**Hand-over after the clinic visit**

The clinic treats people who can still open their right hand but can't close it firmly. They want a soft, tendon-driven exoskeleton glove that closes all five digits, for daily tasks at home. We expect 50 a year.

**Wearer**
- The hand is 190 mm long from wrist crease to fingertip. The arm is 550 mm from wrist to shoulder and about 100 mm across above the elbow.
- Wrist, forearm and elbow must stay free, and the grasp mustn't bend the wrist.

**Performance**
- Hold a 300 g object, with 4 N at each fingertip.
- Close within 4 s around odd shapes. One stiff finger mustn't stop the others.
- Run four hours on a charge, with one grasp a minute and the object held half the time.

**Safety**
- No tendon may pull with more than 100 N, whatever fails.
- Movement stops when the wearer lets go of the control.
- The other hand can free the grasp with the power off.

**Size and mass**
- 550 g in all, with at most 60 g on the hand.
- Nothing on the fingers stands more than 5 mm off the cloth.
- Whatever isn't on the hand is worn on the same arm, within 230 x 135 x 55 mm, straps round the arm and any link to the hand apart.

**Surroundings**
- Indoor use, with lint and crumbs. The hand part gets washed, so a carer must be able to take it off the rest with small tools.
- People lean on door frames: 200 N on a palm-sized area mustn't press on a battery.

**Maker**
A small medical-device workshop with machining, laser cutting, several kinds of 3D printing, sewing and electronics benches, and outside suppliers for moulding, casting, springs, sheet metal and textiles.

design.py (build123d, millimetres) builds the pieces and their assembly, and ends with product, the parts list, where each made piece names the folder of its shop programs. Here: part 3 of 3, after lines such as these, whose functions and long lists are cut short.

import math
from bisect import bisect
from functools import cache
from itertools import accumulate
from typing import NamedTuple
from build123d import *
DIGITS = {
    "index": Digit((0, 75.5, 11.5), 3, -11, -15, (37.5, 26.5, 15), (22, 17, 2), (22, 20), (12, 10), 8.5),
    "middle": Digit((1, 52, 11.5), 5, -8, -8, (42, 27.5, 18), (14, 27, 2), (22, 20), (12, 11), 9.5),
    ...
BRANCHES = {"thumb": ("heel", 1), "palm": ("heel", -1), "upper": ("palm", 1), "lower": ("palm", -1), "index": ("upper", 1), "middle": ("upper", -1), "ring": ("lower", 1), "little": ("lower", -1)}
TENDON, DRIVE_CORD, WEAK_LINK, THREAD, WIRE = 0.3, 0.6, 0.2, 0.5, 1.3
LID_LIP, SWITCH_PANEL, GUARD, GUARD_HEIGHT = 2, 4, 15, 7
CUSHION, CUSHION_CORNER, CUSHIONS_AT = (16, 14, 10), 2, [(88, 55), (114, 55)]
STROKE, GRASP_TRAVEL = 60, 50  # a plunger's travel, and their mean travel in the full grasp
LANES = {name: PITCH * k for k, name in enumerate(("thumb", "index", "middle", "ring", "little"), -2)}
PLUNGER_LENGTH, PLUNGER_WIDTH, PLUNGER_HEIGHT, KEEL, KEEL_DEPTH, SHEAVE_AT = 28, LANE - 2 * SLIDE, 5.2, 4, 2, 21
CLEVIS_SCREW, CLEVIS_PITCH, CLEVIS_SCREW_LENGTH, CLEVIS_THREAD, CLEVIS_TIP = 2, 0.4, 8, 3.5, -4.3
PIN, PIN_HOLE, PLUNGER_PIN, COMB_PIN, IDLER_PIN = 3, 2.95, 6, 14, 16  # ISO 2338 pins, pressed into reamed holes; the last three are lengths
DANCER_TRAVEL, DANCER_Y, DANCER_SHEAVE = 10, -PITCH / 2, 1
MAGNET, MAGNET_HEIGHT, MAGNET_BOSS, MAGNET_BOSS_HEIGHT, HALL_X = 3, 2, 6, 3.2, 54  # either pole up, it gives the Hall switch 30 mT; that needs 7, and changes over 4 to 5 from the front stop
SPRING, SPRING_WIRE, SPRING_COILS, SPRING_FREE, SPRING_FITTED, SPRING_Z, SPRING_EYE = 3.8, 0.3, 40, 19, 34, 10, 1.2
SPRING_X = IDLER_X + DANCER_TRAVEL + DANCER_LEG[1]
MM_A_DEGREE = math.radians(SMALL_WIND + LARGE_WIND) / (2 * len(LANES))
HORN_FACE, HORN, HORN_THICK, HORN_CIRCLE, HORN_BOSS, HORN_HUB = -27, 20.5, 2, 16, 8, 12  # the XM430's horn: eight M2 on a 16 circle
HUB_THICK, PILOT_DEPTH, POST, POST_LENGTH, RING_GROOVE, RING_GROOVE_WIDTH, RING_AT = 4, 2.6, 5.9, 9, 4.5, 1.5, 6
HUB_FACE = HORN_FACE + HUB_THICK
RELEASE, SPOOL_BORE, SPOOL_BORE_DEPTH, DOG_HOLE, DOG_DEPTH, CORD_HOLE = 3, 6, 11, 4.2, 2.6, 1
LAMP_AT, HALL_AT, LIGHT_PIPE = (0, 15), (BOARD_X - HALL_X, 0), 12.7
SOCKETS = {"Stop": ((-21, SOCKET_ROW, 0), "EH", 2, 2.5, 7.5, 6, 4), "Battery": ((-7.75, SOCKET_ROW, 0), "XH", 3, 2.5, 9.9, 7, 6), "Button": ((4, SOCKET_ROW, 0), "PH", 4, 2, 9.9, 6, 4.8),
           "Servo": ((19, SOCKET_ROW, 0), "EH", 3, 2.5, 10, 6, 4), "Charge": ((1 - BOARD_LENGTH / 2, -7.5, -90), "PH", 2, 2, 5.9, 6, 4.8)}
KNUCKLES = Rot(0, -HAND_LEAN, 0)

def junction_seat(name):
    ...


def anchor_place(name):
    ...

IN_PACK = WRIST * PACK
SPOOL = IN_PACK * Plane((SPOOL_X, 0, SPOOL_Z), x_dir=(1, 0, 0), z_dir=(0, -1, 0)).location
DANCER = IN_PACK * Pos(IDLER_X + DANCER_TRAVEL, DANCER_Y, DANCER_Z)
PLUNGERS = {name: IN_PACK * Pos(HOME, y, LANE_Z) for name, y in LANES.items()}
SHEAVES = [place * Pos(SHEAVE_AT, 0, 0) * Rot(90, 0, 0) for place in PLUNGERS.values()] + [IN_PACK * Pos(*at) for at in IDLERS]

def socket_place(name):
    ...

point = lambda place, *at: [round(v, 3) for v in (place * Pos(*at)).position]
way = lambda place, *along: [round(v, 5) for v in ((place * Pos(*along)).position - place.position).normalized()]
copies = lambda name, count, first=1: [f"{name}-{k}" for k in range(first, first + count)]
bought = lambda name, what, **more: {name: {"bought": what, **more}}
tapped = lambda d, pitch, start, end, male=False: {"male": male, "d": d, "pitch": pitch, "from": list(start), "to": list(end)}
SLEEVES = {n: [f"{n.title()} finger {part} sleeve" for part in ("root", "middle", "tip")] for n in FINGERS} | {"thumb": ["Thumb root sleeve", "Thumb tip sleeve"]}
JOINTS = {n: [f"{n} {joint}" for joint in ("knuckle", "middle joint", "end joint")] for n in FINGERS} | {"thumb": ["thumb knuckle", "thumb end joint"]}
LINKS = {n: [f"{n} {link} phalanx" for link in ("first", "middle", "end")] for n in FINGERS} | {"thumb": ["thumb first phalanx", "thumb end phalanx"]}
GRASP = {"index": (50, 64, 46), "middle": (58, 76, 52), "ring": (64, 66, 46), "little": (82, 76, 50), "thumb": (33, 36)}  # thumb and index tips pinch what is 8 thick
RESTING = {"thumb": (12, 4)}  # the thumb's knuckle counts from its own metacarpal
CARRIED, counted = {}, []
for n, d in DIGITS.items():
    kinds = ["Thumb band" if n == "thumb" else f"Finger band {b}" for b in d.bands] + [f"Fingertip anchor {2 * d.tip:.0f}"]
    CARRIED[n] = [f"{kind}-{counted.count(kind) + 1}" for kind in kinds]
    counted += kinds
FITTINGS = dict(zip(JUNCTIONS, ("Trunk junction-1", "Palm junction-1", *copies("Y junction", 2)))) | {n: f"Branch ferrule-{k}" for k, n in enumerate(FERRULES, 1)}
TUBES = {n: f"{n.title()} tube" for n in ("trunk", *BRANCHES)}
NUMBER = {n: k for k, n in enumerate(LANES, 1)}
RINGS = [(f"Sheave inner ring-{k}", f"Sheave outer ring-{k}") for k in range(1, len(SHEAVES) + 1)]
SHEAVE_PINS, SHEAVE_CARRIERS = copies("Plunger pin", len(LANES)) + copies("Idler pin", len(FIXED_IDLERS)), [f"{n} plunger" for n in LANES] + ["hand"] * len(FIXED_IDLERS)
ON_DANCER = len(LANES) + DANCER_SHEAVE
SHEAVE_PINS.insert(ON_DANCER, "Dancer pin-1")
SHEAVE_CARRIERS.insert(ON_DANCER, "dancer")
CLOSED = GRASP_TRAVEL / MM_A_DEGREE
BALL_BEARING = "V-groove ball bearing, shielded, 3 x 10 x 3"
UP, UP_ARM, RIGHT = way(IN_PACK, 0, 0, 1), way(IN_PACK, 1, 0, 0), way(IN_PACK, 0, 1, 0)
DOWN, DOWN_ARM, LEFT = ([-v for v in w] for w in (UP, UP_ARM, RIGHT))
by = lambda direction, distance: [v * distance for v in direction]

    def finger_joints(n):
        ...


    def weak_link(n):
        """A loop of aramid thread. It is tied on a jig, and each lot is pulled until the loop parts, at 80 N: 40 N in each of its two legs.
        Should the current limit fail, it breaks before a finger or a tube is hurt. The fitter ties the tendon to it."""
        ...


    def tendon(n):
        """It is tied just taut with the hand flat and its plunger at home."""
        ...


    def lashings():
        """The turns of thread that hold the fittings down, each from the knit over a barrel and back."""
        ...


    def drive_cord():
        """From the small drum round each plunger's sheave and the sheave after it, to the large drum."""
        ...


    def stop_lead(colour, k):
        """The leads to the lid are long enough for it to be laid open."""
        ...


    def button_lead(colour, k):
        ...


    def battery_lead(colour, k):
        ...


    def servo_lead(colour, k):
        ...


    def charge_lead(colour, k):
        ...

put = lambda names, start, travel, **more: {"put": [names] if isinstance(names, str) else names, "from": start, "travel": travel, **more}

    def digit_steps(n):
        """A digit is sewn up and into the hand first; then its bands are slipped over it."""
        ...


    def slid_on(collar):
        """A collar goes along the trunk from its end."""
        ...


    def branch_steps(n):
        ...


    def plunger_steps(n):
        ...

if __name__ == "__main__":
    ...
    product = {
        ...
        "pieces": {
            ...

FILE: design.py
            **bought("Sheave inner ring", BALL_BEARING, finish="steel", material="steel", grams=0.3), **bought("Sheave outer ring", BALL_BEARING, finish="steel", material="steel", grams=0.9),
            **bought("Battery", "lithium polymer pack 3S 11.1 V 1.2 Ah with protection circuit, cell balancing and thermistor", finish="blue plastic", grams=88),
            **bought("Horn screw", "ISO4762 M2x6"), **bought("Servo screw", "ISO7380 M2.5x5"),  # set in thread lock
            **{k: v for name in ("Deck", "Hatch", "Board", "Lid") for k, v in bought(f"{name} screw", "ISO7380 M3x6").items()}, **bought("Insert", "INSERT M3x4"),
            **bought("Plunger pin", f"ISO2338 {PIN}x{PLUNGER_PIN}"), **bought("Idler pin", f"ISO2338 {PIN}x{IDLER_PIN}"), **bought("Comb pin", f"ISO2338 {PIN}x{COMB_PIN}"),
            **bought("Dancer pin", f"ISO2338 {PIN}x{COMB_PIN}"),
            **bought("Clevis screw", f"slotted headless screw with shank, ISO 2342, M{CLEVIS_SCREW} x {CLEVIS_SCREW_LENGTH}", finish="steel", material="steel", grams=0.2,
                     threads=[tapped(CLEVIS_SCREW, CLEVIS_PITCH, (0, 0, CLEVIS_THREAD), (0, 0, 0), True)]),
            **bought("Magnet", f"MAGNET {MAGNET}x{MAGNET_HEIGHT}"), **bought("Friction ring", f"ORING {RING_GROOVE}x1"),
            **bought("Stop switch", "SWITCH rocker"), **bought("Charging jack", "JACK 5.5x2.1"),
            **bought("Push button", "panel push button switch M7, momentary, 30 V 1 A", finish="red plastic", grams=3, threads=[tapped(7, 0.75, (0, 0, 2.5), (0, 0, -SWITCH_PANEL), True)]),
            **bought("Button nut", "panel nut M7 x 0.75, 10 across, 2 thick", finish="nickel", material="brass", grams=0.8, threads=[tapped(7, 0.75, (0, 0, 0), (0, 0, 2))]),
            **bought("Jack nut", "panel nut M8 x 1, 11 across, 2 thick", finish="nickel", material="brass", grams=0.9, threads=[tapped(8, 1, (0, 0, 0), (0, 0, 2))]),
            **bought("Light pipe", f"panel light pipe 3 x {LIGHT_PIPE}", finish="clear", material="PC", grams=0.1),
            **bought("Limit switch", "omnipolar Hall switch DRV5033FA, SOT-23, 5 V", finish="black plastic", grams=0.02),
            **{k: v for n, s in SOCKETS.items() for k, v in (bought(f"{n} socket", f"JST {s[1]} side-entry socket, {s[2]} ways", finish="white plastic", material="PA6", grams=0.3)
                                                          | bought(f"{n} plug", f"JST {s[1]} plug, {s[2]} ways", finish="white plastic", material="PA6", grams=0.2)).items()},
            **bought("Servo end plug", "JST EH plug, 3 ways", finish="white plastic", material="PA6", grams=0.2),
        },
        "bodies": {
            "hand": [],
            "hub": ["Servo horn-1", "Drive hub-1", "Friction ring-1", *copies("Horn screw", 4)],
            "spool": ["Spool-1"],
            **{f"{n} plunger": [f"Plunger-{k}", f"Plunger pin-{k}", f"Sheave inner ring-{k}", f"Clevis screw-{k}"] for n, k in NUMBER.items()},
            "dancer": ["Dancer-1", "Dancer pin-1", "Magnet-1", RINGS[ON_DANCER][0]],
            **{f"sheave {k}": [outer] for k, (_, outer) in enumerate(RINGS, 1)},
            **{link: [CARRIED[n][k], *[f"{name}-1" for name in SLEEVES[n][k + 1:k + 2]]] for n in DIGITS for k, link in enumerate(LINKS[n])},
        },
        "joins": [
            *[[name, "Hand-1", "sew"] for name in ("Cuff-1", "Wrist band-1", "Wrist tab-1", "Palm strap-1")], *[["Palm backing-1", name, "sew"] for name in ("Palm strap-1", "Wrist band-1", "Thumb root sleeve-1")],
            *[[f"{a}-1", f"{b}-1", "sew"] for names in SLEEVES.values() for a, b in zip(["Hand"] + names, names)],
            *[[hard, f"{under}-1", "sew"] for n, names in SLEEVES.items() for hard, under in zip(CARRIED[n], names[1:] + names[-1:])],
            # Lashed on: the ferrules of the fingers through knit and palm strap, the rest of the tree through knit and backing or wrist band.
            *[[name, "Hand-1", "sew"] for name in (*FITTINGS.values(), "Wrist collar-1")], ["Cuff collar-1", "Cuff-1", "sew"],
            *[[f"{TUBES[n]}-1", FITTINGS[end], "glue"] for n, (junction_name, _) in BRANCHES.items() for end in (junction_name, n)],
            *[["Trunk tube-1", name, "glue"] for name in (FITTINGS["heel"], "Trunk nipple-1")],
            ["Arm pad-1", "Housing-1", "glue"], *[[name, "Lid-1", "glue"] for name in copies("Battery cushion", len(CUSHIONS_AT))],
            ["Battery pad-1", "Housing-1", "glue"], ["Battery-1", "Battery pad-1", "glue"],  # the battery peels off between the pad's halves
            *[[name, "Housing-1", "sew"] for name in copies("Arm strap", 2)],  # looped round the bars and fastened to itself
            *[[name, "Housing-1" if k < 10 else "Deck-1", "press"] for k, name in enumerate(copies("Insert", 14))],  # knurled, and melted in with a hot tip
            *[[f"Plunger pin-{k}", f"Plunger-{k}", "press"] for k in NUMBER.values()], *[[name, "Housing-1", "press"] for name in copies("Idler pin", 3) + copies("Comb pin", 4)],
            *[[inner, pin, "press"] for (inner, _), pin in zip(RINGS, SHEAVE_PINS)], ["Dancer pin-1", "Dancer-1", "press"], ["Magnet-1", "Dancer-1", "glue"],
            ["Light pipe-1", "Lid-1", "glue"], ["Stop switch-1", "Lid-1", "snap"],
            *[[name, "Controller board-1", "solder"] for name in ("Limit switch-1", *[f"{n} socket-1" for n in SOCKETS])],
            *[[f"{n} plug-1", f"{n} socket-1", "press"] for n in SOCKETS], ["Servo end plug-1", "Servo-1", "press"],  # friction locks, undone by hand
        ],

        "joints": [
            {"name": "spool", "type": "hinge", "on": "hand", "moves": "hub", "at": point(SPOOL, 0, 0, HORN_FACE), "axis": LEFT, "range": [0, CLOSED]},
            {"name": "release", "type": "slide", "on": "hub", "moves": "spool", "at": point(SPOOL, 0, 0, 0), "axis": LEFT, "range": [0, RELEASE], "holds_by": ["Friction ring-1", "Spool-1"]},
            *[{"name": f"{n} plunger", "type": "slide", "on": "hand", "moves": f"{n} plunger", "at": point(PLUNGERS[n], SHEAVE_AT, 0, 0), "axis": UP_ARM, "range": [0, STROKE]} for n in LANES],
            {"name": "dancer", "type": "slide", "on": "hand", "moves": "dancer", "at": point(DANCER, 0, 0, 0), "axis": DOWN_ARM, "range": [0, DANCER_TRAVEL]},
            *[{"name": f"sheave {k}", "type": "hinge", "on": carrier, "moves": f"sheave {k}", "at": point(place, 0, 0, 0), "axis": way(place, 0, 0, 1)} for k, (place, carrier) in enumerate(zip(SHEAVES, SHEAVE_CARRIERS), 1)],
            *[joint for n in DIGITS for joint in finger_joints(n)],
        ],
        "stops": [
            {"joint": "release", "at": 0, "between": ["Spool-1", "Drive hub-1"]}, {"joint": "release", "at": RELEASE, "between": ["Spool-1", "Housing-1"]},
            *[{"joint": f"{n} plunger", "at": at, "between": [f"Plunger-{k}", "Housing-1"]} for n, k in NUMBER.items() for at in (0, STROKE)],
            {"joint": "dancer", "at": 0, "between": ["Dancer-1", "Deck-1"]}, {"joint": "dancer", "at": DANCER_TRAVEL, "between": ["Dancer pin-1", "Housing-1"]},
        ],
        "couples": [
            # The cord fixes only the sum of the plungers' travels. The object shares it among the digits, and each digit's among its joints; here all follow evenly
            *[{"follows": f"{n} plunger", "drive": "spool", "ratio": MM_A_DEGREE, "cable": True} for n in LANES],
            # From flat to the grasp a finger takes 34 to 44 of tendon and the thumb 18; slack and the give of cord and tubes take 6 more. The tendons close the hand, and the wearer opens it.
            *[{"follows": joint, "drive": f"{n} plunger", "ratio": round((GRASP[n][k] - RESTING.get(n, DIGITS[n].bends)[k]) / GRASP_TRAVEL, 3), "cable": True} for n in DIGITS for k, joint in enumerate(JOINTS[n])],
        ],
        "springs": [{"copy": "Dancer spring-1", "from": ["dancer", point(IN_PACK, SPRING_X, DANCER_Y, SPRING_Z)], "to": ["hand", point(IN_PACK, SPRING_X + SPRING_FITTED, DANCER_Y, SPRING_Z)]}],
        # The current limit is set to the servo's rated torque, which it holds without a pause: 26 N in the cord and 50 N in each tendon.
        # A finger's tendon turns through 295 degrees in PTFE (friction 0.06) and 370 to 490 on smooth nylon and metal (0.1). So 16 to 19 N reach its thimble, and 26 N the thumb's:
        # on the knuckle's lever of 16, about 5 N at a fingertip.
        "drives": [{"joint": "spool", "by": ["Servo-1", "Servo horn-1"], "rated": 0.54, "peak": 2.7, "speed": 420, "brake": False}],
        "tools": [{"on": CARRIED["middle"][-1], "at": point(anchor_place("middle"), 0, -DIGITS["middle"].tip, 0), "payload_kg": 0.3}],
        # Supply: the battery's 11.1 V (12.6 full, 3 A) goes by a red and a black 22 AWG lead to the board's fuse, out through the stop switch and back. Its thermistor has the white lead.
        # Motor rail: 11.1 V, 0.4 A in a held grasp and 2.1 A at stall, after the stop switch; it reaches the servo, its driver and its encoder by three leads, the yellow one the bus.
        # Logic rail: 5 V, 30 mA, regulated from the motor rail, for the controller, the Hall switch and the lamp. Each button has two leads to an input.
        # Charging: 15 V from the jack by two leads to the board's charger, which gives 0.25 A up to 12.6 V, and stops when the battery is full, hot or cold. No wire goes to the hand.
        "cables": [
            {"d": DRIVE_CORD, "finish": "white plastic", "through": drive_cord()},
            *[{"d": WEAK_LINK, "finish": "red plastic", "through": weak_link(n)} for n in LANES],
            *[{"d": TENDON, "finish": "grey plastic", "through": tendon(n)} for n in DIGITS],
            *[{"d": THREAD, "finish": "black fabric", "through": turn} for turn in lashings()],
            *[lay(colour, k) for lay, colours in ((stop_lead, ("orange", "red")), (button_lead, ("blue", "black", "green", "black")), (battery_lead, ("red", "black", "white")),
                                                  (charge_lead, ("red", "black")), (servo_lead, ("yellow", "red", "black"))) for k, colour in enumerate(colours)],
        ],
        "order": [
            {"put": ["Hand-1"]},
            put("Palm strap-1", way(KNUCKLES, 1, 0, 0), 130), put("Wrist band-1", UP_ARM, 90),
            {"put": ["Palm backing-1"], "path": [[0, 16, 0], [170, 0, 0]]},
            put("Wrist tab-1", [0, 1, 0], 20),
            put("Cuff-1", UP_ARM, 45),
            *[step for n in DIGITS for step in digit_steps(n)],
            {"group": "tube tree", "steps": [
                {"put": [FITTINGS["heel"]]},
                *[step for n in BRANCHES for step in branch_steps(n)],
                {"group": "trunk", "steps": [{"put": ["Trunk tube-1"]}, slid_on("cuff"), slid_on("wrist")]},
                put("@trunk", way(junction_seat("heel"), 1, 0, 0), 8),
            ]},
            put("@tube tree", [0, -1, 0], 12),
            # The tendons are then laced to the thimbles, threaded through tubes and nipple, and tied to their weak links; cords have no steps
            put("Trunk nipple-1", UP_ARM, 10),
            {"group": "arm pack", "steps": [
                {"put": ["Housing-1"]},
                put(copies("Insert", 10), UP, 35), put(copies("Comb pin", 4), UP, 20),
                # The drive cord is laid round each sheave as that goes in, and tied to the spool last.
                *[put(list(RINGS[k]), UP_ARM, 12) for k in range(len(LANES), len(RINGS)) if k != ON_DANCER], put(copies("Idler pin", 3), UP, 40),
                *[step for n in LANES for step in plunger_steps(n)],
                {"group": "deck", "steps": [
                    {"put": ["Deck-1"]}, put(copies("Insert", 4, 11), UP, 10),
                    {"group": "dancer", "steps": [{"put": ["Dancer-1"]}, put("Dancer pin-1", UP, 16), put("Magnet-1", DOWN, 5)]},
                    put("@dancer", UP, 18), put(list(RINGS[ON_DANCER]), DOWN, 15),
                ]},
                put("@deck", UP, 40), put(copies("Deck screw", 4), UP, 30), {"put": ["Dancer spring-1"], "path": [by(RIGHT, 8), by(UP, 35)]},
                {"group": "winch", "steps": [
                    {"put": ["Servo-1", "Servo horn-1"]}, put("Drive hub-1", LEFT, 10), put(copies("Horn screw", 4), LEFT, 18), put("Friction ring-1", LEFT, 8), put("Spool-1", LEFT, 14),
                ]},
                put("@winch", UP, 45), put(copies("Servo screw", 4), DOWN, 15),
                put("Charging jack-1", LEFT, 20), {"put": ["Jack nut-1"], "path": [by(RIGHT, 13), by(UP, 25)]},
                put("Battery pad-1", UP, 45), put("Battery-1", UP, 45),
                {"group": "controller", "steps": [{"put": ["Controller board-1"]}, put(["Limit switch-1"] + [f"{n} socket-1" for n in SOCKETS], UP, 10)]},
                put("@controller", UP, 20), put(copies("Board screw", 4), UP, 25),
                *[{"put": [f"{n} plug-1"], "path": [by(way(socket_place(n), 0, -1, 0), 7), by(UP, 20)]} for n in SOCKETS],
                {"put": ["Servo end plug-1"], "path": [by(DOWN_ARM, 7), by(UP, 20)]},
                {"group": "lid", "steps": [{"put": ["Lid-1"]}, put(["Stop switch-1", "Light pipe-1"], UP, 25), put(copies("Push button", 2), DOWN, 25), put(copies("Button nut", 2), UP, 12),
                                           put(copies("Battery cushion", len(CUSHIONS_AT)), DOWN, 10)]},
                put("@lid", UP, 30), put(copies("Lid screw", 4), UP, 15),
                put("Arm pad-1", DOWN, 10), {"put": copies("Arm strap", 2), "in_place": "threaded"},
            ]},
            # The nipple drops into the nose, and the screws shut the clevises through the weak links. The glove comes off again the same way, with the lid shut.
            put("@arm pack", DOWN, 20), put(copies("Clevis screw", len(LANES)), UP, 15), put("Hatch-1", UP, 15), put(copies("Hatch screw", 2), UP, 15),
        ],
        "show": [{"move": {"dancer": DANCER_TRAVEL}, "seconds": 0.2}, {"move": {"spool": CLOSED}, "seconds": 3.5, "steady": True}, {"move": {"spool": CLOSED}, "seconds": 0.4},
                 {"move": {"spool": 0}, "seconds": 3.5, "steady": True}, {"move": {"dancer": 0}, "seconds": 0.2}],
        "stands": False,  # it is worn
        "spec": {"grams": 410, "volts": 11.1, "watts": 3, "run_hours": 4,
                 "work": [{"drive": "spool", "by": "motor", "out": "middle plunger", "travel": GRASP_TRAVEL, "newtons": 250, "rated": 2700}],  # the pull of all five tendons, counted on one
                 "loads": [*[{"joint": f"{n} plunger", "newtons": 50} for n in LANES], {"joint": "dancer", "newtons": 55}]},
        "tolerances": {
            "Drive hub": {"general": "ISO 2768-mK", "datums": [[HORN_BOSS / 2 + 1, 0, HORN_FACE], [HORN_BOSS / 2, 0, HORN_FACE + PILOT_DEPTH / 2]],
                          "features": [{"at": [POST / 2, 0, HUB_FACE + RING_AT / 2], "size": "h9", "position": 0.05, "ra": 1.6}]},
        },
    }
